**Background**

A pipework service company builds its own cutting equipment for its depots. Each depot has a CNC plasma table with V-shaped roller supports beside it. Pipes are still turned by hand for saddles, holes and mitres. The company needs a rotary pipe positioner: a floor-standing machine that grips one end of a pipe and turns it under the torch as an axis of the table. It will build 40 a year.

**Goals**

- Grip steel pipes of 33.7 to 273 mm outside diameter, up to 12 m and 3,000 kg. The supports carry the pipe; the gripped end may put 5 kN on the machine.
- Turn without limit at up to 25 rpm, with 340 N m continuously, and hold 340 N m with the power off.
- Lost motion of no more than 0.2 mm at the surface of a 273 mm pipe.
- Set the axis anywhere from 510 to 680 mm above the floor, since the supports have a fixed height. It must not sink during a shift.
- Move at least 70 mm along the axis to take or release a pipe that stays where it lies.
- Return up to 300 A of cutting current from the turning pipe. None may cross bearings, gears or protective earth.

**Constraints**

- One person changes pipe size, a few times a day, without powered aids.
- Supply from the table's cabinet: 400 V three-phase servo output for 1 kW, and 24 V.
- Within 1,200 x 800 mm of floor and 1,000 mm of height, everything extended; at most 400 kg.
- Concrete floor up to 10 mm out of level. Once anchored, the axis must still turn 7 mm per metre either way.
- Metal dust and spatter.
- The maker has a general engineering works for fabrication, machining and assembly, and regular suppliers of castings, forgings, mouldings, gears, heat treatment, coatings and standard parts.

# The design

**What the pipe asks of the machine**

The worst load is 5 kN at the jaw tips with the machine fully extended. The moving parts add about 215 kg by estimate, so whatever holds the height carries 5 + 2.1 = 7.1 kN.

A 3,000 kg pipe of 273 mm has at most 3,000 x 0.1365² = 56 kg m² of inertia. At 340 N m it gains 6 rad/s² and reaches 25 rpm (2.6 rad/s) in under half a second, roller drag aside. The rated torque is enough, and I allow 750 N m at peak.

**Gripping from 33.7 to 273 mm**

A bought 315 mm three-jaw chuck to DIN 6350 centres every pipe with one key. Four independent jaws would have to be centred by hand at each change. The jaw tips run from 15 to 78 mm radius, with steps 36 and 74 mm further out, so the range is 30 to 304 mm without a gap. The outermost step holds only 13 mm of the pipe's length.

**Getting the axis down to 510**

Two columns, 402 mm between centres, carry a carriage on size 25 profile rails. The headstock's tail passes between them. A 10 t bottle jack in the middle lifts the carriage; it is chosen for its 200 mm stroke. On the 168 mm deck it would put the lowest axis at 600 mm. It therefore stands in a trench, 105 mm lower, and the axis runs from 495 to 695.

A jack alone may leak down during a cut. A screw alone needs 85 turns under load for 170 mm of lift. So the jack lifts, and an M22 x 2 screw is run down to the deck unloaded and then carries the weight. On its 19 mm shank 7.1 kN makes 25 MPa.

The screw stands 203 mm off the middle. With the slide out, each lift block sees about 5.7 kN fore and aft, and (7.1 x 203 + 750) / 208 / 2 = 5.3 kN sideways. Their sum of 11 kN compares with a rating of 26.5 kN. Plain guides with 0.2 mm of play over the same 208 mm would let the jaws drop 0.5 mm.

**Reaching the pipe without moving it**

The headstock slides 80 mm on two rails 200 mm apart. A travelling spindle would need a gear 80 mm wider. The worst slide block takes 7.5 kN from the pipe, 0.9 from weight and 1.9 from peak torque: 10.3 kN of 26.5. A lever presses a brass pad on one rail to lock the slide, and polyurethane bumpers end its travel.

**Torque and lost motion**

A 1 kW, 3,000 rpm servo drives a 30:1 planetary gearbox and a 22:88 spur pair of module 2. That gives 25 rpm and 3.2 x 120 x 0.9 = 345 N m. A worm at 50% efficiency would give 192 N m. A coaxial gearbox would have to carry all 750 N m; behind the spur pair it carries 188, against its 208 peak. The motor's 4.5 N m brake holds 540 N m at the spindle.

The teeth take 340 / 0.088 / cos 20° = 4.1 kN, so the pinion is borne at both ends: on the gearbox shaft and in a needle bearing.

The gears are thinned for 0.12 mm of backlash. With the gearbox's 3 arcmin, that is 0.22 mm at the pipe, which is too much. The bulkhead that holds the pinion can therefore shift 0.25 mm along the line of centres. A screw sets the mesh to 0.04 mm at its tightest tooth, which brings the total there to 0.09 mm.

**A spindle that is built on the bench**

Taper rollers of 130 and 120 mm bore sit back to back in a turned quill. Their pressure centres lie about 230 mm apart, so the pipe puts 9 to 10 kN on the front one, depending on where the jaws bear. Spindle, quill, bulkhead and drive slide into the welded housing from behind as one unit. The front cap screws the quill to the front plate. Only then is resin cast under the bulkhead's foot, so its screws strain nothing.

**Bringing 300 A off a turning pipe**

A clamp on the pipe would wind up its cable. Chuck, flange and a bronze ring are therefore live, and at least 2 mm of phenolic laminate separates them from the spindle, and 1.7 mm from the screws that hold the flange to it. Two brushes of 20 x 40 mm carry 300 / 16 = 19 A/cm²; one alone would carry 38. A 70 mm² lead takes the current to a socket in the base.

**Structure and how it is made**

At 40 a year, patterns and dies are hard to justify. Base, carriage and housing are welded, mostly from sawn tube and laser-cut plate. Columns and side tubes are 101.6 x 82.55 x 4.76 mm; solid bars of that size would add 150 kg and break the mass limit.

After welding, only their seats and holes are machined. Carriage and housing are stress relieved first. Instead of machining the whole base, I bed loose milled strips on the columns in resin while a gauge plate holds them in one plane. One rail of each pair lies against a shoulder, and the other is clocked from it.

Spindle, quill and front cap are turned from C45. The wheel is 42CrMo4 with induction-hardened teeth; the pinion is case hardened. Laminate is machined, since a laser would char its edges, and char conducts.

**Standing on a poor floor**

Four hollow M20 screws level the base. At 5 kN the jaw tips reach 190 mm ahead of the front feet: 950 N m. To balance that, the machine's 3.4 kN would have to act 279 mm behind those feet, and with the chuck out it acts closer. M8 screws through the rear feet therefore hold that end down. Their 2.5 mm of play lets side screws swing the front.

**Cables past moving parts**

Motor, encoder, reference switch and return cables hang in loops in the trench, long enough for full lift and slide. They end at sockets in the rear channel. A divider keeps them from the jack's handle. A separate earth lead bonds headstock and base.

**Assembly and service**

The base is levelled, the jack is stood in its seat, and the release rod is pinned to its valve. The lift blocks run onto their rails, the carriage is screwed to them, and the headstock is lowered onto its own blocks. Key holes in the shelf reach those screws with the slide back. The brushes come out behind one cover, and grease nipples serve bearings, gears and blocks. The machine is lifted by slings or forks under the side tubes.

**Check against the brief**

- Pipe range: met, 30 to 304 mm.
- 5 kN at the jaws: blocks met, at most 11 of 26.5 kN. The carriage's peak stress is estimated at 0.4 of yield; proof load to be tested.
- Speed: met, 25 rpm, and without limit, since no cable turns with the spindle. Torque: to be tested, since 345 N m by calculation leaves only 5 for the drag of seals and bearings; that drag has to be worked out first, and if it is more, a stronger motor and a servo output above 1 kW are needed. Holding: met, 540 N m.
- Lost motion: to be tested. It is 0.09 mm at the tightest tooth, which leaves 0.11 mm for gear run-out.
- Axis height: met, 495 to 695 mm, and held by the screw.
- Axial movement: met, 80 mm.
- Return current: met in layout. In an open bore, 95 mm behind the chuck's face, a 101.6 mm pipe, which passes the chuck's 107 mm bore, would touch the steel clamp ring under the flange screws' heads, and through them the spindle; at 245 mm the spindle's bore narrows to 76 mm, and a thinner pipe could touch it. A laminate disc between clamp ring and chuck therefore closes the bore and stops every pipe at 82 mm. Insulation to be tested on each machine. Earthed pipe supports would take part of the current, so the company must still say whether its rollers are insulated; if not, they must be.
- Supply: met, 1 kW at 400 V, with 24 V for brake and switch.
- One person: met in layout; effort to be tested.
- Floor space and height: met, about 1,090 x 720 mm with slide and jack handle out, and 885 mm with a jaw upright at full lift.
- Mass: about 350 kg by estimate; to be weighed.
- Levelling: met, 12 mm up and more down. Turning: met on level floor plates, 2.5 / 295 = 8.5 mm per metre. Where the floor falls 10 mm between front and rear feet, the hold-down screws lean 106 x 10 / 654 = 1.6 mm in their bores, which leaves (5 - 1.6) / 2 / 295 = 5.8 of the 7: missed, so the plates must be bedded level.
- Dust: lip seals and covers are fitted; to be tested. Metal dust can bridge the 3 mm between the live flange and the earthed nose, so that gap needs an insulating seal.

Of four weak spots I accept the last two. With 5 kN at the jaws and the height held by the off-centre screw, the chuck may sag about 1 mm. That stays open: unless the company finds that its cuts allow it, a second screw on the far side must share the load. The slide clamp holds only about 1 kN, so badly aligned rollers could push the headstock along and crush a hand: a safe hold on the slide is missed. A locking pin must back up the lever, sized for the rollers' greatest thrust, which has to be worked out; the jaws then take that thrust too, on as little as 13 mm of pipe, and it may lift the front feet, which nothing holds down, so they need clamps sized for it as well. The model below has neither pin nor clamps, and I won't release it before both are in. The pump handle swings only 18° with the carriage down. Height, slide and jaws are all set by hand.

design.py (build123d, millimetres) builds the pieces and their assembly, and ends with product, the parts list, where each made piece names the folder of its shop programs. Its other words: bodies: what moves as one, the first standing still; joins: how the copies of a body hold; joints: a tree, each at 0 in the pose drawn; stops: copies that meet at the end of a range; couples: gears, screws, belts and cables; cables: drawn only; order: each copy with the way it comes from, and how far; show: about six seconds of the product at work; stands: false if it is held, hung or bolted down; mounted: what a wall, door or bench holds; carries: the load of its use; yearly: how many are made in a year; spec: the ratings, loads, sizes and flows of such a product; drives: what moves each axis; tools: tool points with their payload. Part 1 of 4:

FILE: design.py
"""Rotary pipe positioner: a welded base, a jacked carriage, a sliding headstock and a servo spindle with a three-jaw chuck."""

import math

from build123d import *


# ---------------------------------------------------------------- stock plate and screws
T2, T3, T5, T6, T8, T10, T13, T19, T25 = 1.9, 3.04, 4.76, 6.35, 7.94, 9.53, 12.7, 19.05, 25.4
PITCH = {4: 0.7, 5: 0.8, 6: 1, 8: 1.25, 10: 1.5, 12: 1.75, 16: 2, 20: 2.5}
CORE = {4: 3.3, 5: 4.2, 6: 5, 8: 6.8, 10: 8.5, 12: 10.2, 20: 17.5}
CLEAR = {4: 4.5, 5: 5.5, 6: 6.6, 8: 9, 10: 11, 16: 17.5}
COUNTERBORE = {6: (11, 7), 8: (15, 9)}  # diameter, depth
DEEP = {4: 9, 5: 10, 6: 14, 8: 17, 10: 18}  # blind threads
RUN_OUT = 3  # pitches of plain hole under a blind thread
SLIP, PLAY = 0.04, 0.14  # come off a close spigot, and off a large one
CUP_TIGHT, CONE_TIGHT = 0.04, 0.03  # bearing seats: N7 in the quill, m6 on the spindle
EDGE = 0.6  # lead-in chamfer on turned pieces
INSULATION = 2  # phenolic laminate between the plasma return and the earthed steel

# ---------------------------------------------------------------- floor plates
FOOT_X = 327
FLOOR_W, FLOOR_L, FLOOR_CORNER = 112, 720, 6
ANCHOR_SLOT, ANCHORS = (46, 15), [(40, 330), (-38, 256), (-40, -330), (38, -256)]
FOOT_SEAT_D, FOOT_SEAT = 32, 2
LUG_W, LUG_H, LUG_R, LUG_X, LUG_Y, LUG_SCREW_H = 32, 137, 6, 32, 227, 118
SIDE_SCREW_L = 60

# ---------------------------------------------------------------- base and columns
DECK_Z = 168
TUBE_W, TUBE_H, TUBE_WALL, TUBE_R, TUBE_L = 82.55, 101.6, T5, 5, 776
INNER_Y = 254
TUBE_Y = INNER_Y + TUBE_W / 2
TUBE_Z, UNDER_Z = DECK_Z - TUBE_H / 2, DECK_Z - TUBE_H
ACCESS_D, CAP_HOLE_D, CAP_CORNER = 42, 46, 5
BOSS_D, BOSS_COLLAR, BOSS_SPIGOT_D, BOSS_L = 50, 6, 36, 30
LEVEL_SCREW_L, LEVEL_HEAD, LEVEL_RELIEF, HOLD_DOWN_L = 106, 10, (16.4, 4), 120
THICK_WASHER = (8.4, 23, 4)  # DIN 6340
LEVEL_BORE = 13  # 2.5 of play round the M8 hold-down screws lets the front feet swing 6 each way
CHANNEL_FLANGE, FRONT_WEB_X = 50.8, 172
REAR_WEB_X = -337
DECK_L, DECK_X = FRONT_WEB_X - REAR_WEB_X, (FRONT_WEB_X + REAR_WEB_X) / 2
TRENCH_Y = 93
VENT_D, TUBE_DRAIN_X = 9, 280
RIB_X = (-123, -26, 81)  # under the column's walls and the height screw
JACK_X = 97
JACK_FLOOR_X, JACK_SEAT, TRENCH_FLOOR_X, TRENCH_FLOOR_W, TRENCH_DRAINS = (22, 192), 3, -357, 212, [(-310, 0), (0, 0)]
DIVIDER_X, DIVIDER_Y, DIVIDER_TOP, DIVIDER_LIP, DIVIDER_R = -62, 26, 270, 20, 3  # its front end, and its face toward the cables
COLUMN_X, COLUMN_Y, COLUMN_L = -71, 201, 644
COLUMN_FACE = COLUMN_X + TUBE_H / 2
COLUMN_TOP = DECK_Z + COLUMN_L + T13
CAP_BOLT_X, CAP_X, CAP_W = (-58, -32), (-82, 44), 76
GUSSET_FRONT = [(78, DECK_Z), (4, 420), (-12, 500), (-20, 691)]  # toe, two points of the hollow, top
GUSSET_BACK = [(-127, 691), (-260, 523), (-348, 357), (-388, DECK_Z)]  # top, then three points of the arc
STRIP_W, LIFT_STRIP_T, SLIDE_STRIP_W, SLIDE_STRIP_T = 38.1, 12.7, 31.75, 9
LIFT_FLAT, SLIDE_FLAT = 15.875, 11.112  # the strips' flat bar, which stays as the shoulder of the datum rails
STRIP_SINK, BED_T, BACKING = 8.5, 1, (540, 31.75, 12.7)
TAP_RELIEF, KEY_HOLE_D = (8, 5), 12
SEAT_CUT, SEAT_W = 0.7, 74  # faced for the runner blocks after welding

# ---------------------------------------------------------------- size 25 profile rails, flanged blocks
RAIL_W, RAIL_H, RAIL_WAIST, RAIL_PITCH, RAIL_END, RAIL_SINK = 23, 22, 16.6, 60, 20, 9
BLOCK_H, BLOCK_GAP, BLOCK_W, BLOCK_BODY, BLOCK_FLANGE, BLOCK_L, BLOCK_STEEL = 36, 5.5, 70, 46, 14, 84, 58
BLOCK_HOLES = [(x, y) for x in (-22.5, 22.5) for y in (-28.5, 28.5)]
BLOCK_MIDDLE_HOLES = [(-20, 0), (20, 0)]
BLOCK_NIPPLE_H = 27.5
LIFT_HOLES, LIFT_RAIL_Z = 10, 531
SLIDE_HOLES, SLIDE_RAIL_X, SLIDE_Y = 7, 95, 100
LIFT, SLIDE = 200, 80  # travels

# ---------------------------------------------------------------- carriage
LIFT_RAIL_X = COLUMN_FACE + BED_T + LIFT_STRIP_T
UPRIGHT_X, UPRIGHT_T, UPRIGHT_H, UPRIGHT_Z, UPRIGHT_R = LIFT_RAIL_X + BLOCK_H, 12, 322, 423, 6  # the tops stand above the blocks' nipples, and meet the cap plates first
UPRIGHT_IN, UPRIGHT_OUT = 41, 37  # from the rail's middle; the outer edge passes the gusset by 4
UPRIGHT_FACE = UPRIGHT_X + UPRIGHT_T
LIFT_BLOCK_Z = (-104, 104)
CHEEK_Y = COLUMN_Y - UPRIGHT_IN
CHEEK = [(UPRIGHT_X, 272), (168, 320), (168, 370), (UPRIGHT_FACE, 542), (UPRIGHT_X, 542)]
CHEEK_HEEL = [(UPRIGHT_X, 390), (-10, 332), (-10, 296)]  # holds the back of the shelf down
SHELF_Y, SHELF_Z, SHELF_X, PRONG_X, PRONG_W = CHEEK_Y - T10, 303, (-112, 142), 297, 50
BEAM_H, SHELF_WEB_X = 30, 240  # the web between the prongs runs out in a half round, which braces them with the slide out
SLIDE_RAIL_Z = SHELF_Z + T19 + SLIDE_STRIP_T
CUP_D, CUP_SPIGOT_D, CUP_BORE, CUP_SPIGOT, CUP_LID = 82.55, 74, 60, 12, 10
STOP_X, STOP_D, STOP_L, STOP_WAY_D = -70, 25.4, 28, 30
BUMPER_D, BUMPER_L, BUMPER_STUD, BUMPER_H, STOP_LUG = 25, 12, 12, 28, (40, 39)
SCREW_X, SCREW_Y, SCREW_TOP = 84, -203, 660
SCREW_D, SCREW_PITCH, SCREW_THREAD_L, SHANK_D, HEAD_AF, HEAD_H, STUD_L, STUD_RELIEF = 22, 2, 312, 19, 23.812, 12, 17, 9.5
SCREW_FOOT_D, SCREW_FOOT_H = 30, 22
SCREW_L = SCREW_TOP - DECK_Z - SCREW_FOOT_H + STUD_L
BRACKET_Z, BRACKET_X, BRACKET_Y, BRACKET_R = 380, 114, -236, 30
NUT_D, NUT_L, NUT_FLANGE_D, NUT_FLANGE, NUT_PILOT_D, NUT_PILOT = 30, 37, 46, 8, 26, 4
NUT_SCREW_R, NUT_SCREW_ANGLE = 18.5, 25

# ---------------------------------------------------------------- bottle jack
JACK_Z = UNDER_Z - JACK_SEAT
JACK_H, JACK_CASE_D, JACK_CASE_H, JACK_NECK_D, JACK_NECK_H, RAM_D, PISTON_D = 280, 95, 230, 56, 260, 42, 48
JACK_BASE, JACK_BASE_R, JACK_BASE_Y, JACK_BASE_T = (114, 136), 12, -16, 20
JACK_POCKET = (JACK_BASE[0] + 1, JACK_BASE[1] + 1, JACK_BASE_R)
PUMP_AT, PUMP_REST, PUMP_SWING, PUMP_FREE = (-8, -62, 109), 10, 30, 140  # the handle swings 18 with the carriage down, and fully from that lift on
HANDLE_D, HANDLE_WALL, HANDLE_AT = 17.462, 2, (-7, 0, 15)
HANDLE_LEGS, HANDLE_BEND, HANDLE_R = (116, 518), 16, 70  # over the rear channel, to 180 behind the base
GRIP_D, GRIP_BORE, GRIP_L, GRIP_END = 23, 17, 90, 3
SOCKET_PIN, SOCKET_PIN_Z = (4, 24), 25  # along the handle
VALVE_AT, VALVE_D, VALVE_IN, VALVE_STEM, VALVE_OPEN = (-JACK_BASE[0] / 2, -70, 22), 10, 16, (8, 22), 180  # M10 x 1
ROD_D, ROD_L, ROD_START, ROD_SOCKET, ROD_WAY_D = 12.7, 475, 6, (8.2, 18), 15
VALVE_PIN, VALVE_PIN_Z, HANDLE_PIN, HANDLE_PIN_Z = (3, 12), 8, (6, 60), ROD_L - 12  # along the rod
ROD_WAY = (-VALVE_AT[1], JACK_Z + VALVE_AT[2] - TUBE_Z)

# ---------------------------------------------------------------- housing; u runs across and v up from the spindle's axis
AXIS_Z = 495
SOLE_SEAT_X = -108
SOLE_R = 8
SOLE_Z = SLIDE_RAIL_Z + BLOCK_H - SEAT_CUT
SOLE_V, FLOOR_V = SOLE_Z - AXIS_Z, SOLE_Z + T13 - AXIS_Z
HOOD_U, ROOF_U, ROOF_V, ROOF_ANGLE, KINK_V, KINK_ANGLE, HOOD_R = 145, 52, 127, 32, -84, 15, 5
EAVE_V = ROOF_V - (HOOD_U - ROOF_U) * math.tan(math.radians(ROOF_ANGLE))
FRONT_X, HOOD_REAR_X = 226, -235
HOOD_FRONT_X = FRONT_X - T25
NOSE_D, NOSE_BORE, NOSE_L = 254, 246, 64
WINDOW, WINDOW_R = (112, 32), 7
BOX_L, BOX_V, BOX_WALL, BOX_FRONT = 47.625, (-85, 66), 11, 5.5
BOX_U = HOOD_U - T3
BOX_BLEND = (-135, 84, -106)  # its top rises to the nose: u where that starts, v that it reaches, u where it runs out in front
COVER_BAR = (7.938, 66, 12.7)  # takes the cover's middle screws, clear of the live holder
COVER_SCREW_Z = (8.5, 36)
COVER_SCREWS = [(z, v) for z in COVER_SCREW_Z for v in (BOX_V[0] + BOX_WALL / 2, BOX_V[1] - BOX_WALL / 2)]
BAR_SCREWS, HOLDER_SCREWS = [(COVER_SCREW_Z[0], v) for v in (-33, 14)], [(-128, v) for v in (-58, 47)]
HOLDER_BUSH = (6, 7, 9, 2)  # shank and collar, each across and long
HOLDER_PLATE_U, HOLDER_PLATE_GAP = -115, 0.5  # the insulator's inner edge, and its gap to the box
BRUSH_Z, BRUSH_V, BRUSH = 28, (-22, 22), (20, 40)  # 19 A/cm2 at 300 A
RETURN_WAY, RETURN_WAY_D, BUSH_L = (-125, -62), 24, 25
CLEAT_SCREW_X, CLEAT_DROP = (176, 192), 10  # down the near side from the hood's kink
CLEAT_X, CLEAT_FOOT, CLEAT_HEAD, CLEAT_GRIP = sum(CLEAT_SCREW_X) / 2 - T25 / 2, (16, 15), (13, 10), (14.7, 13)
DRAIN, FRONT_VENT, SOLE_DRAIN, DRAIN_D = (100, FLOOR_V + 8), (133, 35), (165, 0), 8
SLING_LEGS, SLING_L, SLING_R, SLING_X, SLING_START = (51, 25), 85, 5, 127, 8
NIPPLE_X, NIPPLE_WAY_D = 214, 12
HOOD_HOLE_D, HOOD_HOLE_AT = 14, 54  # for the bulkhead's nipples, down the far slope from the roof's corner
SLIDE_BLOCK_X = (-58, 108)
CLAMP_X, CLAMP_L, CLAMP_W, CLAMP_H, CLAMP_SCREWS = 184, 31.75, 72, 31.75, (19, 60)  # with the slide out, a key reaches the screws beside the prong
CLAMP_SLOT = (-RAIL_W / 2 - 1, RAIL_W / 2, RAIL_H + 1)  # near side, far side, top; the lever draws the far side to the rail before the screws are tightened
PAD_H, PAD_D, PAD_L, LEVER_STUD, LEVER_THREAD = 12, 6.7, 13, 25, 17
TAIL_U, TAIL_V, TAIL_X, TAIL_R = 135, 71, -388, 3
TAIL_FOLD, TAIL_FLAT, TAIL_ROLL_R, TAIL_ROLL = 64, 6, 130, 29
TAIL_FRONT_X, SOLE_REAR_X = HOOD_REAR_X - T3, -396
TAIL_SCREW_X, TAIL_SLOT = (-365, -275), 8
LOUVRE_W, TAIL_LOUVRE_L, GABLE_LOUVRES = 6, 100, [(84, 190), (96, 150), (108, 110)]  # v and length; the motor's air leaves here
TAIL_LOUVRES = [(30 + 2 * LOUVRE_W * k, y) for k in range(5) for y in (-60, 60)]  # up from the lower edge, and across; the air comes in here
GLANDS = {"return": (-322, -9, 25), "power": (-288, -9, 20), "encoder": (-322, 25, 16), "switch": (-288, 25, 16)}  # x, y, thread
SOCKETS = {"return": (-8, -17, 25), "power": (13, 18, 25), "encoder": (34, -17, 20), "switch": (52, 18, 16)}  # y, up from the middle, thread
FINE = 1.5  # pitch of glands and sockets
SOLE_EARTH, BASE_EARTH = (-330, 85), (78, 25)

# ---------------------------------------------------------------- spindle line, as x with the slide fully back
FLANGE_D, FLANGE_T, FLANGE_X = 320, 16, 293
CHUCK_X = FLANGE_X + FLANGE_T
CHUCK_D, CHUCK_H, CHUCK_BORE, CHUCK_RECESS_D, CHUCK_RECESS, CHUCK_PCD = 315, 87, 107, 260, 5, 286  # DIN 6350, with 3 x M16
CHUCK_SCREW, CHUCK_THREAD = (16, 30), 26
SPINDLE_ANGLE = 2
HUB_D, HUB_X, FLANGE_BORE, FLANGE_SPIGOT, SEAT = 240, 278, 96, 4.5, 5
LOW_HEAD, LOW_HEAD_SEAT = (24, 9), (26, 6)  # DIN 7984 M16 and its counterbore; the heads sweep past the brush box
HEAD_D, HEAD_PCD, HEAD_SCREWS, HEAD_X, SPINDLE_BORE, MOUTH_D, MOUTH_L = 146, 124, 8, 240, 76.2, 100, 130  # the front seal passes over the head
INSULATOR_D, INSULATOR_L, INSULATOR_TIGHT = 170, 42, 0.09
RECESS_D, RECESS, CLAMP_RING_D = 164, 21, 158  # in the flange, for the screws' heads
BORE_DISC_D, BORE_DISC_STEP, BORE_DISC_L = 106, 10.3, 12.8  # 0.35 short of the chuck, which must seat on its flange
SLEEVE_D, SLEEVE_BORE, SLEEVE_L, DOWEL_BUSH_BORE, DOWEL_BUSH_L, DOWEL_BUSH_TIGHT = 14, 10.5, 11, 8.2, 9, 0.06
RING_D, RING_L, RING_PCD = 194, 35, 182
FRONT_BEARING = (130, 200, 45, 34, 17)  # 32026: bore, outside, width, cup width, roller
REAR_BEARING = (120, 180, 38, 29, 14)  # 32024
FRONT_CUP_X, REAR_CUP_X = 173, 28
FRONT_CONE_X, REAR_CONE_X = FRONT_CUP_X + FRONT_BEARING[2], REAR_CUP_X - REAR_BEARING[2]
FRONT_SEAL, REAR_SEAL = (150, 180, 15), (110, 130, 12)  # shaft, outside, width
LOCK_NUT_D, LOCK_NUT_L, LOCK_PITCH, WAIST_D, GRIND = 155, 22, 2, 126, 0.12
QUILL_D, QUILL_BODY_D, QUILL_HEAD_L, QUILL_X, QUILL_BORES, QUILL_STEP = 222, 220, 40, -14, (168, 184), 115
QUILL_LEAD_IN, QUILL_RELIEF_X, QUILL_RELIEF_D = 1.5, 140, 8
FRONT_PCD, FIXING_PCD, REAR_PCD = 211, 234, 202  # front cap to quill, front cap to front plate, bulkhead to quill
FRONT_CAP_D, FRONT_CAP_FLAT, FRONT_CAP_SPIGOT, FRONT_CAP_T = 244, 100.5, 6, 11  # the flat passes the brush holder
SPOT_D, SPOT = 245, 0.5  # faced on the front plate with its bore
FRONT_CAP_X = FRONT_X - SPOT

# ---------------------------------------------------------------- bulkhead, which is the gear case too; z from its rear face
BULKHEAD_T, BULKHEAD_SPIGOT_D, BULKHEAD_SPIGOT = 70, REAR_BEARING[1] - 0.1, 4  # the spigot enters the quill's ground bore
BULKHEAD_X, BULKHEAD_L = QUILL_X - BULKHEAD_T, BULKHEAD_T + BULKHEAD_SPIGOT
CASE_R, CASE_TOP, CASE_ARC, CASE_SIDE, CASE_FOOT = 115, 106, (25, 210), [(134, -10), (134, -84)], (125, -70)
GEAR_ROOM, WHEEL_ROOM_D, PINION_ROOM_D = 37, 184, 54
SEAL_SHOULDER, NUT_ROOM_D, QUILL_SINK = (122, 1.5), 164, 24
NUT_ROOM_Z = GEAR_ROOM + REAR_SEAL[2] + SEAL_SHOULDER[1]
GREASE_ANGLE, MESH_WAY_Z, BEARING_WAY_Z, BEARING_WAY_R, GREASE_WAY_D, NIPPLE_THREAD, LONG_STEM = 45, 18.5, 44, 77, 4, 8, 24
FOOT_SCREWS = [(x, y) for x in (-52, -24) for y in (-32, 32)]
CHOCK_T, CHOCK_GATE = 2, (-38, 0)  # the resin under the foot, and the hole that it is injected by
FOOT_V = FLOOR_V + CHOCK_T

# ---------------------------------------------------------------- drive: 3000 rpm / 30 / 4 = 25 rpm
MODULE, WHEEL_TEETH, PINION_TEETH, BACKLASH, GEARBOX_RATIO = 2, 88, 22, 0.06, 30  # each gear is thinned by the backlash
WHEEL_X, WHEEL_W, WHEEL_SEAT_D, WHEEL_PCD = BULKHEAD_X + 2, 33, 108, 92
MARK_R, MARK = 68, (18, 6)  # the pocket that the reference switch reads
SPINDLE_X = WHEEL_X + WHEEL_W - SEAT
MESH_ANGLE = math.degrees(math.atan2(-3, 4))
MESH_SHIFT, MESH_SCREW, MESH_SCREW_Z, MESH_DOWEL_ROOM = 0.22, (5, 10), BULKHEAD_T - 4.5, (10, 9)  # with the spigot's play, the centres shift 0.25 each way
PINION_AT = tuple(MODULE * (WHEEL_TEETH + PINION_TEETH) / 2 * f(math.radians(MESH_ANGLE)) for f in (math.cos, math.sin))
PLATE_R, PILOT_SEAT, BREATHER, BREATHER_D, PLATE_KEY_D = 103.5, 5.5, (0, 70), 6, 9
SWITCH_ANGLE, SWITCH_GAP, SWITCH_L = 215, 2, 60
GEARBOX_X = BULKHEAD_X - T13
GEARBOX_D, GEARBOX_L, GEARBOX_PILOT_D, GEARBOX_PCD, COLLAR_L, SHAFT_D, SHAFT_L = 90, 112, 68, 80, 10, 22, 36
KEY_W, KEY_L, KEY_SUNK, KEYWAY_TO = 6, 28, 3.5, 13.8  # DIN 6885
PINION_W, PINION_HUB_D, PINION_HUB, PINION_RECESS_D, PINION_TIGHT, WASHER_D, WASHER_T = 36, 34, 2, 29, 0.02, 27, 3
NEEDLE_BEARING, NEEDLE_SEAT, JOURNAL_L = (35, 42, 20), 20.5, 21  # HK3520, which takes over half of the 4.1 kN on the teeth
NEEDLE_D, NEEDLES, NEEDLE_WALL, NEEDLE_SEAT_D = 2.5, 36, 1, NEEDLE_BEARING[1] - 0.03  # the seat is N7
PINION_BORE_L = SHAFT_L + 0.5
CARRIER_Z, CARRIER_L = 63.9, 33.8  # behind the gearbox's face
MOTOR_X = GEARBOX_X - GEARBOX_L
MOTOR_W, MOTOR_L, MOTOR_FLANGE, MOTOR_PILOT_D, MOTOR_PCD, MOTOR_SHAFT = 80, 165, 8, 70, 90, (19, 35)
PLUG_Z, PLUG_V, PLUG_U, PLUG_L = {"power": -83, "encoder": -140}, 58, -18, 42

# ---------------------------------------------------------------- inside the chuck; z from its back
JAW_W, JAW_L, JAW_STEPS, JAW_R, JAW_RANGE = 28, 112, [(0, 14), (36, 28), (74, 41)], 47, (15, 78)
WAY_Z, RIB_Z, RIB_W = 60, (70, 79), 6
JAW_TOOTH, JAW_TOOTH_R = 4.4, 95
SCROLL_R, SCROLL_Z, SPIRAL_H, SPIRAL_PITCH, SPIRAL_R, SPIRAL_TURNS = (72, 128), (46, 60), 6, 12, 76, 4
KEY_Z, KEY_D, KEY_SQUARE, CROWN_TEETH, BEVEL_TEETH, BEVEL_R = 31, 33, 14, 81, 9, (98, 122)
OILER_R, RIM_SCREW_ANGLE, RIM_SCREW_Z = 124, 213, 43

LOW, HIGH = (Align.CENTER, Align.CENTER, Align.MIN), (Align.CENTER, Align.CENTER, Align.MAX)
SIDES = (-1, 1)


# ================================================================ helpers
def polar(r, angle):
    return r * math.cos(math.radians(angle)), r * math.sin(math.radians(angle))


def bolt_circle(d, count, start=0, centre=(0, 0)):
    return [tuple(c + p for c, p in zip(centre, polar(d / 2, start + 360 * k / count))) for k in range(count)]


def rail_length(holes):
    return (holes - 1) * RAIL_PITCH + 2 * RAIL_END


def rail_holes(holes):
    return [((k - (holes - 1) / 2) * RAIL_PITCH, 0) for k in range(holes)]


def facing(z, points, up=True):
    """Places on the face at height z, which looks up or down."""
    return [Location((x, y, z), (0 if up else 180, 0, 0)) for x, y in points]


def drilled(d, depth, point=140):
    """A blind hole that ends in the drill's point."""
    Cylinder(d / 2, depth, align=HIGH, mode=Mode.SUBTRACT)
    with Locations((0, 0, -depth)):
        Cone(0, d / 2, d / 2 / math.tan(math.radians(point / 2)), align=HIGH, mode=Mode.SUBTRACT)


def tapped(size):
    """A blind thread, with its plain hole below."""
    Cylinder(size / 2, DEEP[size], align=HIGH, mode=Mode.SUBTRACT)
    drilled(CORE[size], DEEP[size] + RUN_OUT * PITCH[size])


def bored(d, depth, edge=EDGE):
    """A flat-bottomed seat with a lead-in."""
    Cylinder(d / 2, depth, align=HIGH, mode=Mode.SUBTRACT)
    Cone(d / 2, d / 2 + edge, edge, align=HIGH, mode=Mode.SUBTRACT)


def counterbored(size):
    CounterBoreHole(CLEAR[size] / 2, COUNTERBORE[size][0] / 2, COUNTERBORE[size][1])


def stepped(outside, inside=(), edge=EDGE):
    """Half the section of a turned piece about Z. Each step is (diameter, z where it ends), from z = 0; outer corners are chamfered."""
    def stairs(steps):
        starts = [0] + [z for _, z in steps[:-1]]
        return [(d / 2, z) for (d, end), start in zip(steps, starts) for z in (start, end)]

    ring = stairs(outside) + stairs(inside or [(0, outside[-1][1])])[::-1]
    points = []
    for a, b, c in zip(ring[-1:] + ring[:-1], ring, ring[1:] + ring[:1]):
        back, on = Vector(a) - Vector(b), Vector(c) - Vector(b)
        if b[0] > 0 and on.cross(back).Z > 0:
            size = min(edge, round(min(back.length, on.length) / 2.5, 1))
            points += [Vector(b) + back.normalized() * size, Vector(b) + on.normalized() * size]
        else:
            points.append(Vector(b))
    return Plane.XZ * Face(Wire.make_polygon(points))


def hood_corners(inset=0.0, bottom=FLOOR_V):
    """The corners of the hood's section, inset from its outside, from the near foot over the roof to the far foot."""
    roof, kink = math.radians(ROOF_ANGLE), math.radians(KINK_ANGLE)
    knee = (HOOD_U - inset, KINK_V + inset * math.tan(kink / 2))
    half = [(ROOF_U - inset * math.tan(roof / 2), ROOF_V - inset), (HOOD_U - inset, EAVE_V - inset * math.tan(math.pi / 4 - roof / 2)),
            knee, (knee[0] - (knee[1] - bottom) * math.tan(kink), bottom)]
    return [(-u, v) for u, v in half[::-1]] + half


def hood_outline(inset=0.0, bottom=FLOOR_V):
    """The hood's section as a full face, with the radii of its bends."""
    face = Face(Wire.make_polygon(hood_corners(inset, bottom)[::-1]))
    return face.fillet_2d(max(HOOD_R + T5 - inset, HOOD_R), [c for c in face.vertices() if c.Y > bottom + 1])


def tail_line(inset=0.0):
    """The tail seen from the side, as (x, v): along its top, round the fold and the rolled back, and down to the sole."""
    r = TAIL_R + T2
    fold = Vector(TAIL_X + r * math.tan(math.radians(TAIL_FOLD / 2)), TAIL_V - r)
    out = lambda angle: Vector(polar(1, 90 + angle))
    roll = fold + out(TAIL_FOLD) * (r - TAIL_ROLL_R) + out(TAIL_FOLD + 90) * TAIL_FLAT
    end = TAIL_FOLD + TAIL_ROLL
    bend = [fold + out(a) * (r - inset) for a in (0, TAIL_FOLD / 2, TAIL_FOLD)]
    back = [roll + out(a) * (TAIL_ROLL_R - inset) for a in (TAIL_FOLD, TAIL_FOLD + TAIL_ROLL / 2, end)]
    drop = ((roll + out(end) * TAIL_ROLL_R).Y - SOLE_V) / math.sin(math.radians(end))
    return Wire([Edge.make_line((TAIL_FRONT_X, TAIL_V - inset), bend[0]), Edge.make_three_point_arc(*bend), Edge.make_line(bend[2], back[0]),
                 Edge.make_three_point_arc(*back), Edge.make_line(back[2], back[2] + out(end + 90) * drop)])


def gear_outline(teeth):
    """Involute teeth of 20 degrees, one of them on +X."""
    pitch, pressure = MODULE * teeth / 2, math.radians(20)
    base, root, tip = pitch * math.cos(pressure), pitch - 1.25 * MODULE, pitch + MODULE
    involute = lambda a: math.tan(a) - a
    half = lambda r: math.degrees((math.pi * MODULE / 2 - BACKLASH) / 2 / pitch + involute(pressure) - involute(math.acos(min(base / r, 1))))
    low, step, edges = max(base, root), 360 / teeth, []
    radii = (low, (low + tip) / 2, tip)
    for a in (k * step for k in range(teeth)):
        rise, fall = [polar(r, a - half(r)) for r in radii], [polar(r, a + half(r)) for r in radii[::-1]]
        feet = polar(root, a - half(low)), polar(root, a + half(low)), polar(root, a + step - half(low))
        edges += [Edge.make_three_point_arc(*rise), Edge.make_line(rise[2], fall[0]), Edge.make_three_point_arc(*fall), Edge.make_line(*feet[1:])]
        if low > root:
            edges += [Edge.make_line(feet[0], rise[0]), Edge.make_line(fall[2], feet[1])]
    return Face(Wire(edges))


# ================================================================ floor plates
def make_floor_plate():
    with BuildPart() as plate:
        with BuildSketch() as outline:
            Rectangle(FLOOR_W, FLOOR_L)
            chamfer(outline.vertices(), FLOOR_CORNER)
            with Locations(ANCHORS):  # for M12 anchors
                SlotOverall(*ANCHOR_SLOT, rotation=90, mode=Mode.SUBTRACT)
        extrude(amount=T13)
        with Locations([(0, s * TUBE_Y, T13) for s in SIDES]):  # seats of the levelling screws
            Hole(FOOT_SEAT_D / 2, FOOT_SEAT)
            Hole(8 / 2)  # for the hold-down screws, in the rear plate
    return plate.part


def make_floor_lug():
    with BuildPart() as lug:
        with BuildSketch() as outline:
            Rectangle(LUG_W, LUG_H, align=(Align.CENTER, Align.MIN))
            fillet(outline.vertices().group_by(Axis.Y)[-1], LUG_R)
        extrude(amount=T13)
        with Locations((0, LUG_SCREW_H)):
            Hole(8 / 2)
    return lug.part


def make_levelling_screw():
    """Hollow: at the rear a screw goes through it into the floor plate, since 5 kN on the jaws with the slide out would lift that end."""
    neck = LEVEL_SCREW_L - LEVEL_HEAD
    with BuildPart() as screw:
        revolve(stepped([(20, neck - LEVEL_RELIEF[1]), (LEVEL_RELIEF[0], neck), (HEAD_AF * 1.17, LEVEL_SCREW_L)], edge=1.5), Axis.Z)
        with BuildSketch():
            RegularPolygon(HEAD_AF / 2, 6, major_radius=False)
        extrude(amount=LEVEL_SCREW_L, mode=Mode.INTERSECT)
        Hole(LEVEL_BORE / 2)
    return screw.part


# ================================================================ base weldment
def make_side_tube():
    with BuildPart() as tube:
        with BuildSketch(Plane.YZ):
            RectangleRounded(TUBE_W, TUBE_H, TUBE_R)
            RectangleRounded(TUBE_W - 2 * TUBE_WALL, TUBE_H - 2 * TUBE_WALL, TUBE_R - TUBE_WALL, mode=Mode.SUBTRACT)
        extrude(amount=TUBE_L / 2, both=True)
        with Locations([(s * FOOT_X, 0, TUBE_H / 2) for s in SIDES]):  # the key goes in here
            Hole(ACCESS_D / 2, 2 * TUBE_WALL)
        with Locations([(s * FOOT_X, 0, -TUBE_H / 2) for s in SIDES]):
            Hole(BOSS_SPIGOT_D / 2, 2 * TUBE_WALL)
        with Locations([(s * TUBE_DRAIN_X, 0, -TUBE_H / 2) for s in SIDES]):
            Hole(DRAIN_D / 2, 2 * TUBE_WALL)
    return tube.part


def make_rear_tube_cap():
    with BuildPart() as cap:
        with BuildSketch() as outline:
            Rectangle(TUBE_W, TUBE_H)
            chamfer(outline.vertices(), CAP_CORNER / 2)
        extrude(amount=T6)
    return cap.part


def make_front_tube_cap():
    with BuildPart() as cap:
        with BuildSketch() as outline:
            Rectangle(TUBE_W, TUBE_H)
            chamfer(outline.vertices(), CAP_CORNER)
            Circle(CAP_HOLE_D / 2, mode=Mode.SUBTRACT)
        extrude(amount=T6)
    return cap.part


def make_foot_boss():
    with BuildPart() as boss:
        revolve(stepped([(BOSS_D, BOSS_COLLAR), (BOSS_SPIGOT_D - 0.3, BOSS_L)]), Axis.Z)
        Hole(20 / 2)
    return boss.part


def make_front_channel():
    with BuildPart() as channel:
        with BuildSketch(Plane.YZ):
            Rectangle(TUBE_H, CHANNEL_FLANGE, align=(Align.CENTER, Align.MIN))
            with Locations((0, T6)):
                Rectangle(TUBE_H - 2 * T6, CHANNEL_FLANGE, align=(Align.CENTER, Align.MIN), mode=Mode.SUBTRACT)
        extrude(amount=INNER_Y, both=True)
    return channel.part


def make_rear_channel():
    with BuildPart() as channel:
        add(make_front_channel())
        for y, up, thread in SOCKETS.values():
            with Locations((-y, up)):
                Hole(thread / 2)
        with Locations((-BASE_EARTH[0], BASE_EARTH[1])):
            Hole(8 / 2)
        with Locations(ROD_WAY):
            Hole(ROD_WAY_D / 2)
    return channel.part


def make_deck_plate():
    with BuildPart() as deck:
        with BuildSketch():
            Rectangle(DECK_L, INNER_Y - TRENCH_Y)
            with Locations((COLUMN_X - DECK_X, 0)):  # vents the closed column while it is welded
                Circle(VENT_D / 2, mode=Mode.SUBTRACT)
        extrude(amount=T8)
    return deck.part


def make_trench_wall():
    with BuildPart() as wall:
        with BuildSketch():
            Rectangle(DECK_L, TUBE_H - T8, align=(Align.CENTER, Align.MIN))
        extrude(amount=T6)
    return wall.part


def make_deck_rib():
    with BuildPart() as rib:
        with BuildSketch() as outline:
            Rectangle(INNER_Y - TRENCH_Y - T6, TUBE_H - T8, align=(Align.CENTER, Align.MIN))
            chamfer(outline.vertices().group_by(Axis.Y)[-1], 10)  # clear of the long seams
        extrude(amount=T6)
    return rib.part


def make_jack_floor():
    with BuildPart() as floor:
        with BuildSketch():
            with Locations((sum(JACK_FLOOR_X) / 2 - JACK_X, 0)):
                Rectangle(JACK_FLOOR_X[1] - JACK_FLOOR_X[0], TRENCH_FLOOR_W)
        extrude(amount=T13)
        with BuildSketch(Plane.XY.offset(T13)):  # keeps the jack from sliding
            with Locations((0, JACK_BASE_Y)):
                RectangleRounded(*JACK_POCKET)
        extrude(amount=-JACK_SEAT, mode=Mode.SUBTRACT)
    return floor.part


def make_trench_floor():
    with BuildPart() as floor:
        with BuildSketch():
            with Locations((TRENCH_FLOOR_X, 0)):
                Rectangle(JACK_FLOOR_X[0] - TRENCH_FLOOR_X, TRENCH_FLOOR_W, align=(Align.MIN, Align.CENTER))
            with Locations(TRENCH_DRAINS):
                Circle(DRAIN_D / 2, mode=Mode.SUBTRACT)
        extrude(amount=T3)
    return floor.part


DIVIDER_L, DIVIDER_H = DIVIDER_X - REAR_WEB_X, DIVIDER_TOP - UNDER_Z


def make_cable_divider():
    """Stands in the trench between the jack's handle and the cables' loops; its top edge is folded away from the cables."""
    with BuildPart() as divider:
        with BuildSketch(Plane.YZ) as section:
            Rectangle(DIVIDER_H, DIVIDER_LIP, align=Align.MIN)
            fillet(section.vertices().sort_by_distance((DIVIDER_H, 0))[0], DIVIDER_R + T3)
            with Locations((DIVIDER_H - T3, T3)):
                RectangleRounded(2 * DIVIDER_H, 2 * DIVIDER_LIP, DIVIDER_R, align=(Align.MAX, Align.MIN), mode=Mode.SUBTRACT)
        extrude(amount=DIVIDER_L)
    return divider.part


STRIP_SCREWS = rail_holes(LIFT_HOLES - 1)
COLUMN_HOLES = [(TUBE_H / 2, 0, LIFT_RAIL_Z - DECK_Z + z) for z, _ in STRIP_SCREWS]


def make_column():
    with BuildPart() as column:
        with BuildSketch():
            RectangleRounded(TUBE_H, TUBE_W, TUBE_R)
            RectangleRounded(TUBE_H - 2 * TUBE_WALL, TUBE_W - 2 * TUBE_WALL, TUBE_R - TUBE_WALL, mode=Mode.SUBTRACT)
        extrude(amount=COLUMN_L)
        with Locations([Location(at, (0, 90, 0)) for at in COLUMN_HOLES]):  # drilled after welding, through one jig for both columns
            Hole(CLEAR[8] / 2, 2 * TUBE_WALL)
    return column.part


def make_backing_bar():
    with BuildPart() as bar:  # the nuts of the lift strip's screws, inside the column
        Box(*BACKING, align=LOW)
        with Locations(STRIP_SCREWS):
            Hole(8 / 2)
    return bar.part


CAP_BOLTS = [(x - COLUMN_X, 0) for x in CAP_BOLT_X]


def make_column_top():
    with BuildPart() as top:
        with BuildSketch():
            RectangleRounded(TUBE_H, TUBE_W, TUBE_R)
        extrude(amount=T13)
        with Locations(CAP_BOLTS):
            Hole(10 / 2)
    return top.part


def make_cap_plate():
    with BuildPart() as cap:
        with BuildSketch():
            with Locations((sum(CAP_X) / 2 - COLUMN_X, 0)):
                RectangleRounded(CAP_X[1] - CAP_X[0], CAP_W, 2)
            with Locations(CAP_BOLTS):
                Circle(CLEAR[10] / 2, mode=Mode.SUBTRACT)
        extrude(amount=T10)
    return cap.part


def make_gusset():
    with BuildPart() as gusset:
        with BuildSketch():
            with BuildLine():
                toe = Line(*GUSSET_FRONT[:2])
                TangentArc(*GUSSET_FRONT[1:3], tangent=toe % 1)
                Polyline(*GUSSET_FRONT[2:], *GUSSET_BACK[:2])
                ThreePointArc(*GUSSET_BACK[1:])
                Line(GUSSET_BACK[-1], GUSSET_FRONT[0])
            make_face()
        extrude(amount=T8, dir=(0, 0, 1))
    return gusset.part


def make_lift_strip():
    """The far rail's seat. It has no shoulder: the rail floats 0.5 each way on its screws, and is clocked parallel to the near one within 0.02."""
    with BuildPart() as strip:
        Box(rail_length(LIFT_HOLES), STRIP_W, LIFT_STRIP_T, align=LOW)
        with Locations(rail_holes(LIFT_HOLES)):
            Hole(6 / 2)
        with Locations(facing(LIFT_STRIP_T, STRIP_SCREWS)):
            CounterBoreHole(CLEAR[8] / 2, COUNTERBORE[8][0] / 2, STRIP_SINK)
    return strip.part


def make_lift_datum_strip():
    """The near rail's seat; the rail is pressed against its shoulder, and gives the lift its line."""
    with BuildPart() as strip:
        add(make_lift_strip())
        with Locations((0, -RAIL_W / 2, 0)):
            Box(rail_length(LIFT_HOLES), (STRIP_W - RAIL_W) / 2, LIFT_FLAT, align=(Align.CENTER, Align.MAX, Align.MIN))
    return strip.part


def make_strip_bed():
    """Takes up the columns' welding error: it cures while a gauge plate holds both strips in one plane, parallel and at their spacing; then their screws are tightened."""
    with BuildPart() as bed:
        Box(rail_length(LIFT_HOLES), STRIP_W, BED_T, align=LOW)
        with Locations(STRIP_SCREWS):
            Hole(CLEAR[8] / 2)
    return bed.part


def make_release_rod():
    """Works the jack's release valve from behind the base, clear of all that comes down."""
    with BuildPart() as rod:
        revolve(stepped([(ROD_D, ROD_L)]), Axis.Z)
        with Locations(facing(0, [(0, 0)], up=False)):
            drilled(*ROD_SOCKET)
        for (d, _), z in ((VALVE_PIN, VALVE_PIN_Z), (HANDLE_PIN, HANDLE_PIN_Z)):
            with Locations(Location((0, 0, z), (0, 90, 0))):
                Hole(d / 2, ROD_D)
    return rod.part


def make_jack_handle():
    """Along Z from the socket, and bent up toward X; the hand works it behind the base."""
    first, second = HANDLE_LEGS
    with BuildPart() as handle:
        with BuildLine(Plane.XZ):
            Line((0, 0), (0, first))
            knee = JernArc((0, first), (0, 1), HANDLE_R, -HANDLE_BEND)
            PolarLine(knee @ 1, second, 90 - HANDLE_BEND)
        with BuildSketch():
            Circle(HANDLE_D / 2)
            Circle(HANDLE_D / 2 - HANDLE_WALL, mode=Mode.SUBTRACT)
        sweep()
        with Locations(Location((0, 0, SOCKET_PIN_Z), (90, 0, 0))):
            Hole(SOCKET_PIN[0] / 2, HANDLE_D)
    return handle.part


# ================================================================ carriage weldment
UPRIGHT_HOLES = [(z + x, y) for z in LIFT_BLOCK_Z for x, y in BLOCK_HOLES + BLOCK_MIDDLE_HOLES]
NUT_SCREWS = bolt_circle(2 * NUT_SCREW_R, 2, NUT_SCREW_ANGLE)
TAP_RELIEFS = [(SLIDE_RAIL_X + x, s * SLIDE_Y) for s in SIDES for x, _ in rail_holes(SLIDE_HOLES)]
SLIDE_BLOCKS = [(x, s * SLIDE_Y) for x in SLIDE_BLOCK_X for s in SIDES]
SOLE_BLOCK_HOLES = [(x + a, y + b) for x, y in SLIDE_BLOCKS for a, b in BLOCK_HOLES]


def make_upright():
    with BuildPart() as upright:
        with BuildSketch(Plane.XY.offset(-SEAT_CUT)) as outline:
            with Locations((0, -UPRIGHT_IN)):
                Rectangle(UPRIGHT_H, UPRIGHT_IN + UPRIGHT_OUT, align=(Align.CENTER, Align.MIN))
            fillet(outline.vertices(), UPRIGHT_R)
        extrude(amount=UPRIGHT_T + SEAT_CUT)
        Box(UPRIGHT_H, SEAT_W, SEAT_CUT, align=HIGH, mode=Mode.SUBTRACT)
        with Locations(UPRIGHT_HOLES):
            Hole(CLEAR[8] / 2)
    return upright.part


def make_cheek():
    with BuildPart() as cheek:
        with BuildSketch():
            Polygon(*CHEEK, *CHEEK_HEEL, align=None)
        extrude(amount=T10)
    return cheek.part


def make_shelf():
    with BuildPart() as shelf:
        with BuildSketch() as outline:
            with Locations((SHELF_X[0], 0)):
                Rectangle(SHELF_X[1] - SHELF_X[0], 2 * SHELF_Y, align=(Align.MIN, Align.CENTER))
                Rectangle(SHELF_WEB_X - SHELF_X[0], 2 * SLIDE_Y, align=(Align.MIN, Align.CENTER))
                with Locations([(0, s * SLIDE_Y) for s in SIDES]):  # prongs under the rails
                    Rectangle(PRONG_X - SHELF_X[0], PRONG_W, align=(Align.MIN, Align.CENTER))
            with Locations((SHELF_WEB_X, 0)):
                Circle(SLIDE_Y - PRONG_W / 2, mode=Mode.SUBTRACT)
            fillet([v for v in outline.vertices() if abs(v.Y) > SLIDE_Y or v.X > SHELF_WEB_X + 1], 4)
            with Locations((JACK_X, 0)):
                Circle(CUP_SPIGOT_D / 2 + 1, mode=Mode.SUBTRACT)
            with Locations((STOP_X, 0)):  # the stop sleeve goes in here
                Circle(STOP_WAY_D / 2, mode=Mode.SUBTRACT)
        extrude(amount=T19)
        with Locations(facing(T19, TAP_RELIEFS)):  # room for the tap under the strips
            drilled(*TAP_RELIEF)
        with Locations(SOLE_BLOCK_HOLES + FOOT_SCREWS):  # with the slide back, a key reaches the screws of runner blocks and bulkhead through these
            Hole(KEY_HOLE_D / 2)
    return shelf.part


def make_slide_strip():
    """The far rail's seat, on which the rail floats until it is clocked parallel. Both seats are cut in one set-up, once the whole carriage is welded and relieved."""
    with BuildPart() as strip:
        Box(rail_length(SLIDE_HOLES), SLIDE_STRIP_W, SLIDE_STRIP_T, align=LOW)
        with Locations(rail_holes(SLIDE_HOLES)):
            Hole(6 / 2)
    return strip.part


def make_slide_datum_strip():
    """The near rail's seat; the rail is pressed against its shoulder, and gives the slide its line."""
    with BuildPart() as strip:
        add(make_slide_strip())
        with Locations((0, RAIL_W / 2, 0)):
            Box(rail_length(SLIDE_HOLES), (SLIDE_STRIP_W - RAIL_W) / 2, SLIDE_FLAT, align=(Align.CENTER, Align.MIN, Align.MIN))
    return strip.part


def make_stop_lug():
    with BuildPart() as lug:
        with BuildSketch() as outline:
            Rectangle(*STOP_LUG, align=(Align.CENTER, Align.MIN))
            fillet(outline.vertices().group_by(Axis.Y)[-1], LUG_R)
        extrude(amount=T13)
        with Locations((0, BUMPER_H)):
            Hole(8 / 2)
    return lug.part


def make_cross_beam():
    with BuildPart() as beam:
        with BuildSketch():
            Rectangle(2 * SHELF_Y, BEAM_H, align=(Align.CENTER, Align.MAX))
        extrude(amount=T13)
    return beam.part


CUP_Z = SHELF_Z + T19 - CUP_SPIGOT
CUP_DEPTH = JACK_Z + JACK_H - CUP_Z


def make_ram_cup():
    with BuildPart() as cup:
        top = CUP_DEPTH + CUP_LID
        revolve(stepped([(CUP_SPIGOT_D, CUP_SPIGOT), (CUP_D, top)], [(CUP_BORE, CUP_DEPTH), (0, top)], edge=1), Axis.Z)
    return cup.part


def make_nut_bracket():
    with BuildPart() as bracket:
        with BuildSketch() as outline:
            with Locations((UPRIGHT_FACE - SCREW_X, BRACKET_Y - SCREW_Y)):
                Rectangle(BRACKET_X - UPRIGHT_FACE, -CHEEK_Y - BRACKET_Y, align=Align.MIN)
            fillet(outline.vertices().group_by(Axis.X)[-1].sort_by(Axis.Y)[0], BRACKET_R)
        extrude(amount=T10)
        Hole(NUT_PILOT_D / 2)
        with Locations(NUT_SCREWS):
            Hole(CLEAR[4] / 2)
    return bracket.part


def make_height_nut():
    with BuildPart() as nut:
        revolve(stepped([(NUT_D, NUT_L - NUT_FLANGE), (NUT_FLANGE_D, NUT_L), (NUT_PILOT_D - 0.1, NUT_L + NUT_PILOT)]), Axis.Z)
        Hole(SCREW_D / 2)  # M22 x 2
        with Locations(facing(NUT_L, NUT_SCREWS)):
            Hole(4 / 2, NUT_FLANGE)
    return nut.part


def make_height_screw():
    neck = SCREW_L - HEAD_H
    with BuildPart() as screw:
        revolve(stepped([(12, STUD_L - 3), (STUD_RELIEF, STUD_L), (SHANK_D, neck - SCREW_THREAD_L), (SCREW_D, neck - 3), (SHANK_D, neck), (HEAD_AF * 1.17, SCREW_L)], edge=1.5), Axis.Z)
        with BuildSketch():
            RegularPolygon(HEAD_AF / 2, 6, major_radius=False)
        extrude(amount=SCREW_L, mode=Mode.INTERSECT)
    return screw.part


def make_screw_foot():
    with BuildPart() as foot:
        revolve(stepped([(SCREW_FOOT_D, SCREW_FOOT_H)]), Axis.Z)
        Hole(12 / 2)
    return foot.part


# ================================================================ housing weldment
CLAMP_HOLES = [(a * CLAMP_SCREWS[0] / 2, b * CLAMP_SCREWS[1] / 2) for a in SIDES for b in SIDES]
SOLE_CLAMP_HOLES = [(CLAMP_X + x, y - SLIDE_Y) for x, y in CLAMP_HOLES]

SOLE_TAIL_Y = TAIL_U - T2
HOOD_HOLES = [BULKHEAD_X + z - HOOD_REAR_X for z in (MESH_WAY_Z, BEARING_WAY_Z)]
FRONT_PLATE_V = SOLE_V + 1  # clear of the cutter that faces the sole
FIXING_SCREWS = [polar(FIXING_PCD / 2, a) for a in range(-135, 136, 30)]  # clear of the brush holder and the nipple
KINK = Pos(-HOOD_U, KINK_V) * Rot(0, 0, KINK_ANGLE)  # on the near side: X points inward, and the wall runs down -Y
CLEAT_SCREWS = [KINK * Location((0, -CLEAT_DROP, x), (0, -90, 0)) for x in CLEAT_SCREW_X]


def make_hood():
    foot = hood_corners()[-1]
    heel = [Vector(foot), Vector(foot) + Vector(polar(2 * T5, 180 - KINK_ANGLE)), Vector(foot[0] - 2 * T5, FLOOR_V - 1)]
    with BuildPart() as hood:
        with BuildSketch():
            add(hood_outline())
            add(hood_outline(T5, FLOOR_V - 1), mode=Mode.SUBTRACT)
            for s in SIDES:  # the sheet's edges are square to it
                Polygon(*[(s * p.X, p.Y) for p in heel[::s]], align=None, mode=Mode.SUBTRACT)
        extrude(amount=HOOD_FRONT_X - HOOD_REAR_X)
        slope = Pos(ROOF_U, ROOF_V) * Rot(0, 0, -ROOF_ANGLE)
        with Locations([slope * Location((HOOD_HOLE_AT, 0, z), (-90, 0, 0)) for z in HOOD_HOLES]):
            Hole(HOOD_HOLE_D / 2, 2 * T5)
        with Locations([Pos(0, 0, -HOOD_REAR_X) * place for place in CLEAT_SCREWS]):
            Hole(CLEAR[4] / 2, 2 * T5)
    return hood.part


def make_sole():
    with BuildPart() as sole:
        with BuildSketch() as outline:
            with Locations((HOOD_FRONT_X, 0)):
                Rectangle(HOOD_FRONT_X - HOOD_REAR_X, 2 * HOOD_U, align=(Align.MAX, Align.CENTER))
            fillet(outline.vertices().group_by(Axis.X)[-1], SOLE_R)
        extrude(amount=T13)
        with BuildSketch():  # faced after welding
            with Locations([(SOLE_SEAT_X, s * SLIDE_Y) for s in SIDES]):
                RectangleRounded(2 * (HOOD_FRONT_X - SOLE_SEAT_X), SEAT_W, 25, align=(Align.MIN, Align.CENTER))
        extrude(amount=SEAT_CUT, mode=Mode.SUBTRACT)
        for size, places in ((6, SOLE_BLOCK_HOLES), (5, SOLE_CLAMP_HOLES), (10, [(STOP_X, 0)]), (CLEAR[10], FOOT_SCREWS), (DRAIN_D, [SOLE_DRAIN, CHOCK_GATE])):
            with Locations(places):
                Hole(size / 2)
    return sole.part


def make_tail_floor():
    """Welded to the sole once the front plate is bored; without it the housing stands on end under the mill's spindle."""
    with BuildPart() as floor:
        with BuildSketch():
            with Locations((HOOD_REAR_X, 0)):
                Rectangle(HOOD_REAR_X - SOLE_REAR_X, 2 * SOLE_TAIL_Y, align=(Align.MAX, Align.CENTER))
        extrude(amount=T13)
        for x, y, thread in (*GLANDS.values(), (*SOLE_EARTH, 8)):
            with Locations((x, y)):
                Hole(thread / 2)
        with Locations([Location((x, s * SOLE_TAIL_Y, T13 / 2), (-90 * s, 0, 0)) for x in TAIL_SCREW_X for s in SIDES]):
            tapped(5)
    return floor.part


def make_front_plate():
    with BuildPart() as plate:
        extrude(hood_outline(bottom=FRONT_PLATE_V), T25)
        with Locations(facing(0, [(0, 0)], up=False)):  # bored in the welded housing; the quill enters from behind
            bored(QUILL_D, T25, QUILL_LEAD_IN)
        with Locations((0, 0, T25)):  # the front cap is screwed on here
            Hole(SPOT_D / 2, SPOT)
        with Locations(facing(T25 - SPOT, FIXING_SCREWS)):
            tapped(6)
        with Locations(RETURN_WAY):
            Hole(RETURN_WAY_D / 2)
        with Locations(DRAIN, FRONT_VENT):
            Hole(DRAIN_D / 2)
        with Locations(Location((0, ROOF_V, NIPPLE_X - HOOD_FRONT_X), (-90, 0, 0))):
            Hole(NIPPLE_WAY_D / 2, ROOF_V - QUILL_D / 2 + 2)
    return plate.part


def make_nose():
    with BuildPart() as nose:
        revolve(stepped([(NOSE_D, NOSE_L)], [(NOSE_BORE, NOSE_L)], edge=1), Axis.Z)
        with BuildSketch(Plane.YZ):  # the brushes reach in here
            with Locations((0, BRUSH_Z)):
                RectangleRounded(*WINDOW, WINDOW_R)
        extrude(amount=-NOSE_D, mode=Mode.SUBTRACT)
    return nose.part


def make_brush_box():
    start, high, end = BOX_BLEND
    with BuildPart() as box:
        with BuildSketch(mode=Mode.PRIVATE) as blend:
            Polygon((start, BOX_V[1]), (BOX_L - BOX_U, BOX_V[1]), (BOX_L - BOX_U, high), align=None)
        loft([blend.face(), Vertex(end, BOX_V[1], BOX_L)])
        with Locations((-BOX_U, BOX_V[0])):
            Box(BOX_L, BOX_V[1] - BOX_V[0], BOX_L, align=Align.MIN)
        Hole(NOSE_D / 2)
        with BuildSketch(Plane.YZ):  # open toward the front plate
            with Locations((sum(BOX_V) / 2, 0)):
                Rectangle(BOX_V[1] - BOX_V[0] - 2 * BOX_WALL, 2 * (BOX_L - BOX_FRONT))
        extrude(amount=-HOOD_U, mode=Mode.SUBTRACT)
        with Locations([Location((-BOX_U, v, z), (0, -90, 0)) for z, v in COVER_SCREWS]):
            tapped(4)
        with Locations(HOLDER_SCREWS):
            Hole(HOLDER_BUSH[0] / 2)
    return box.part


def make_cover_bar():
    """In the coordinates of the brush box."""
    with BuildPart() as bar:
        with Locations((-BOX_U, sum(BOX_V) / 2)):
            Box(*COVER_BAR, align=(Align.MIN, Align.CENTER, Align.MIN))
        with Locations([Location((-BOX_U, v, z), (0, -90, 0)) for z, v in BAR_SCREWS]):
            Hole(4 / 2)
    return bar.part


def make_holder_insulator():
    """In the coordinates of the brush box, between its front wall and the live holder."""
    outer = HOLDER_PLATE_GAP - BOX_U
    with BuildPart() as plate:
        with BuildSketch():
            with Locations((outer, sum(BOX_V) / 2)):
                Rectangle(HOLDER_PLATE_U - outer, BOX_V[1] - BOX_V[0] - 2 * (BOX_WALL + HOLDER_PLATE_GAP), align=(Align.MIN, Align.CENTER))
            with Locations(HOLDER_SCREWS):
                Circle(HOLDER_BUSH[0] / 2, mode=Mode.SUBTRACT)
        extrude(amount=INSULATION)
    return plate.part


def make_lead_cleat():
    """In the coordinates of the hood's section. The return lead snaps in, so that its weight and pull stay off the terminal."""
    (u, v), (side, top), (long, thick), (seat, mouth) = RETURN_WAY, CLEAT_HEAD, CLEAT_FOOT, CLEAT_GRIP
    on_wall = lambda inward, up: tuple((KINK * Pos(T5 + inward, up - CLEAT_DROP)).position)[:2]
    with BuildPart() as cleat:
        with BuildSketch():
            Polygon(on_wall(0, long / 2), on_wall(0, -long / 2), on_wall(thick, -long / 2), (u + side, v - top), (u + side, v + top), (u - side, v + top), align=None)
            with Locations(RETURN_WAY):
                Circle(seat / 2, mode=Mode.SUBTRACT)
                Rectangle(mouth, top, align=(Align.CENTER, Align.MIN), mode=Mode.SUBTRACT)
        extrude(amount=T25)
        with Locations([Pos(0, 0, -CLEAT_X) * place * Pos(0, 0, -T5) for place in CLEAT_SCREWS]):
            tapped(4)
    return cleat.part


def make_brush_cover():
    with BuildPart() as cover:
        with BuildSketch():
            with Locations((BOX_L / 2 + 0.25, sum(BOX_V) / 2)):
                RectangleRounded(BOX_L - 1.5, BOX_V[1] - BOX_V[0] - 1, 1)
            with Locations(COVER_SCREWS + BAR_SCREWS):
                Circle(CLEAR[4] / 2, mode=Mode.SUBTRACT)
        extrude(amount=T3)
    return cover.part


def make_lifting_lug():
    """A tapered V rib along X, from its high end. It takes no hook: the machine is lifted by slings or forks under its side tubes."""
    high, low = SLING_LEGS
    with BuildPart() as lug:
        with BuildSketch(Plane.YZ) as section:
            Rectangle(high, high, align=Align.MIN)
            fillet(section.vertices().sort_by_distance((0, 0))[0], SLING_R + T5)
            with Locations((T5, T5)):
                RectangleRounded(2 * high, 2 * high, SLING_R, align=Align.MIN, mode=Mode.SUBTRACT)
        extrude(amount=SLING_L)
        for plane in (Plane.XY, Plane.XZ):
            with BuildSketch(plane):
                Polygon((0, high), (SLING_L, low), (SLING_L, high), align=None)
            extrude(amount=2 * T5, both=True, mode=Mode.SUBTRACT)
    return lug.part


# ================================================================ tail cover
def make_tail_back():
    outer, inner = tail_line(), tail_line(T2)
    with BuildPart() as back:
        with BuildSketch():
            with BuildLine():
                add([outer, inner])
                Line(outer @ 0, inner @ 0)
                Line(outer @ 1, inner @ 1)
            make_face()
        extrude(amount=SOLE_TAIL_Y, both=True)
        with BuildSketch(Plane(outer @ 1, x_dir=-(outer % 1), z_dir=(outer % 1).cross(Vector(0, 0, 1)))):
            with Locations(TAIL_LOUVRES):
                SlotOverall(TAIL_LOUVRE_L, LOUVRE_W, rotation=90)
        extrude(amount=2 * T2, both=True, mode=Mode.SUBTRACT)
    return back.part


TAIL_SCREWS = [(x, SOLE_V + T13 / 2) for x in TAIL_SCREW_X]


def make_tail_side():
    outer = tail_line()
    with BuildPart() as side:
        with BuildSketch():
            with BuildLine():
                add(outer)
                Polyline(outer @ 1, (TAIL_FRONT_X, SOLE_V), outer @ 0)
            make_face()
            with Locations(TAIL_SCREWS):
                SlotOverall(TAIL_SLOT, CLEAR[5], mode=Mode.SUBTRACT)
        extrude(amount=T2, dir=(0, 0, 1))
    return side.part


def make_tail_gable():
    with BuildPart() as gable:  # closes the hood round the tail
        with BuildSketch():
            add(hood_outline())
            with Locations((0, SOLE_V)):
                Rectangle(2 * HOOD_U, KINK_V - SOLE_V, align=(Align.CENTER, Align.MIN))
                Rectangle(2 * SOLE_TAIL_Y + 0.4, TAIL_V - 10 - SOLE_V, align=(Align.CENTER, Align.MIN), mode=Mode.SUBTRACT)
            for v, length in GABLE_LOUVRES:
                with Locations((0, v)):
                    SlotOverall(length, LOUVRE_W, mode=Mode.SUBTRACT)
        extrude(amount=T3)
    return gable.part


# ================================================================ spindle and its bearings
QUILL_L, SPINDLE_L = FRONT_CAP_X - QUILL_X, HUB_X + SEAT - INSULATION - SPINDLE_X
FLANGE_L = CHUCK_X + FLANGE_SPIGOT - HUB_X
FLANGE_SCREWS, FLANGE_DOWEL = bolt_circle(HEAD_PCD, HEAD_SCREWS), [polar(HEAD_PCD / 2, 180 / HEAD_SCREWS)]
RING_SCREWS, CHUCK_SCREWS = bolt_circle(RING_PCD, 4, 67.5), bolt_circle(CHUCK_PCD, 3, 15)
WHEEL_SCREWS, WHEEL_DOWELS, MARK_AT = bolt_circle(WHEEL_PCD, 6), bolt_circle(WHEEL_PCD, 2, 90), [polar(MARK_R, 30)]
QUILL_SCREWS = bolt_circle(REAR_PCD, 6)[:-1] + [polar(REAR_PCD / 2, 270)]  # one is out of step, so the quill's nipple can only lie on top
FRONT_CAP_SCREWS = [polar(FRONT_PCD / 2, a) for a in range(-150, 151, 30) if a != 90]  # clear of the brush holder and the nipple
MESH_DOWEL = polar(REAR_PCD / 2, MESH_ANGLE + 180)  # opposite the pinion
DOWEL_D, DOWEL_L, DOWEL_IN, DOWEL_HOLE, DOWEL_FIT = 8, 20, 12, 14, 0.02  # ISO 8734; tight by the fit in spindle and bulkhead, free by it in the pieces that they place
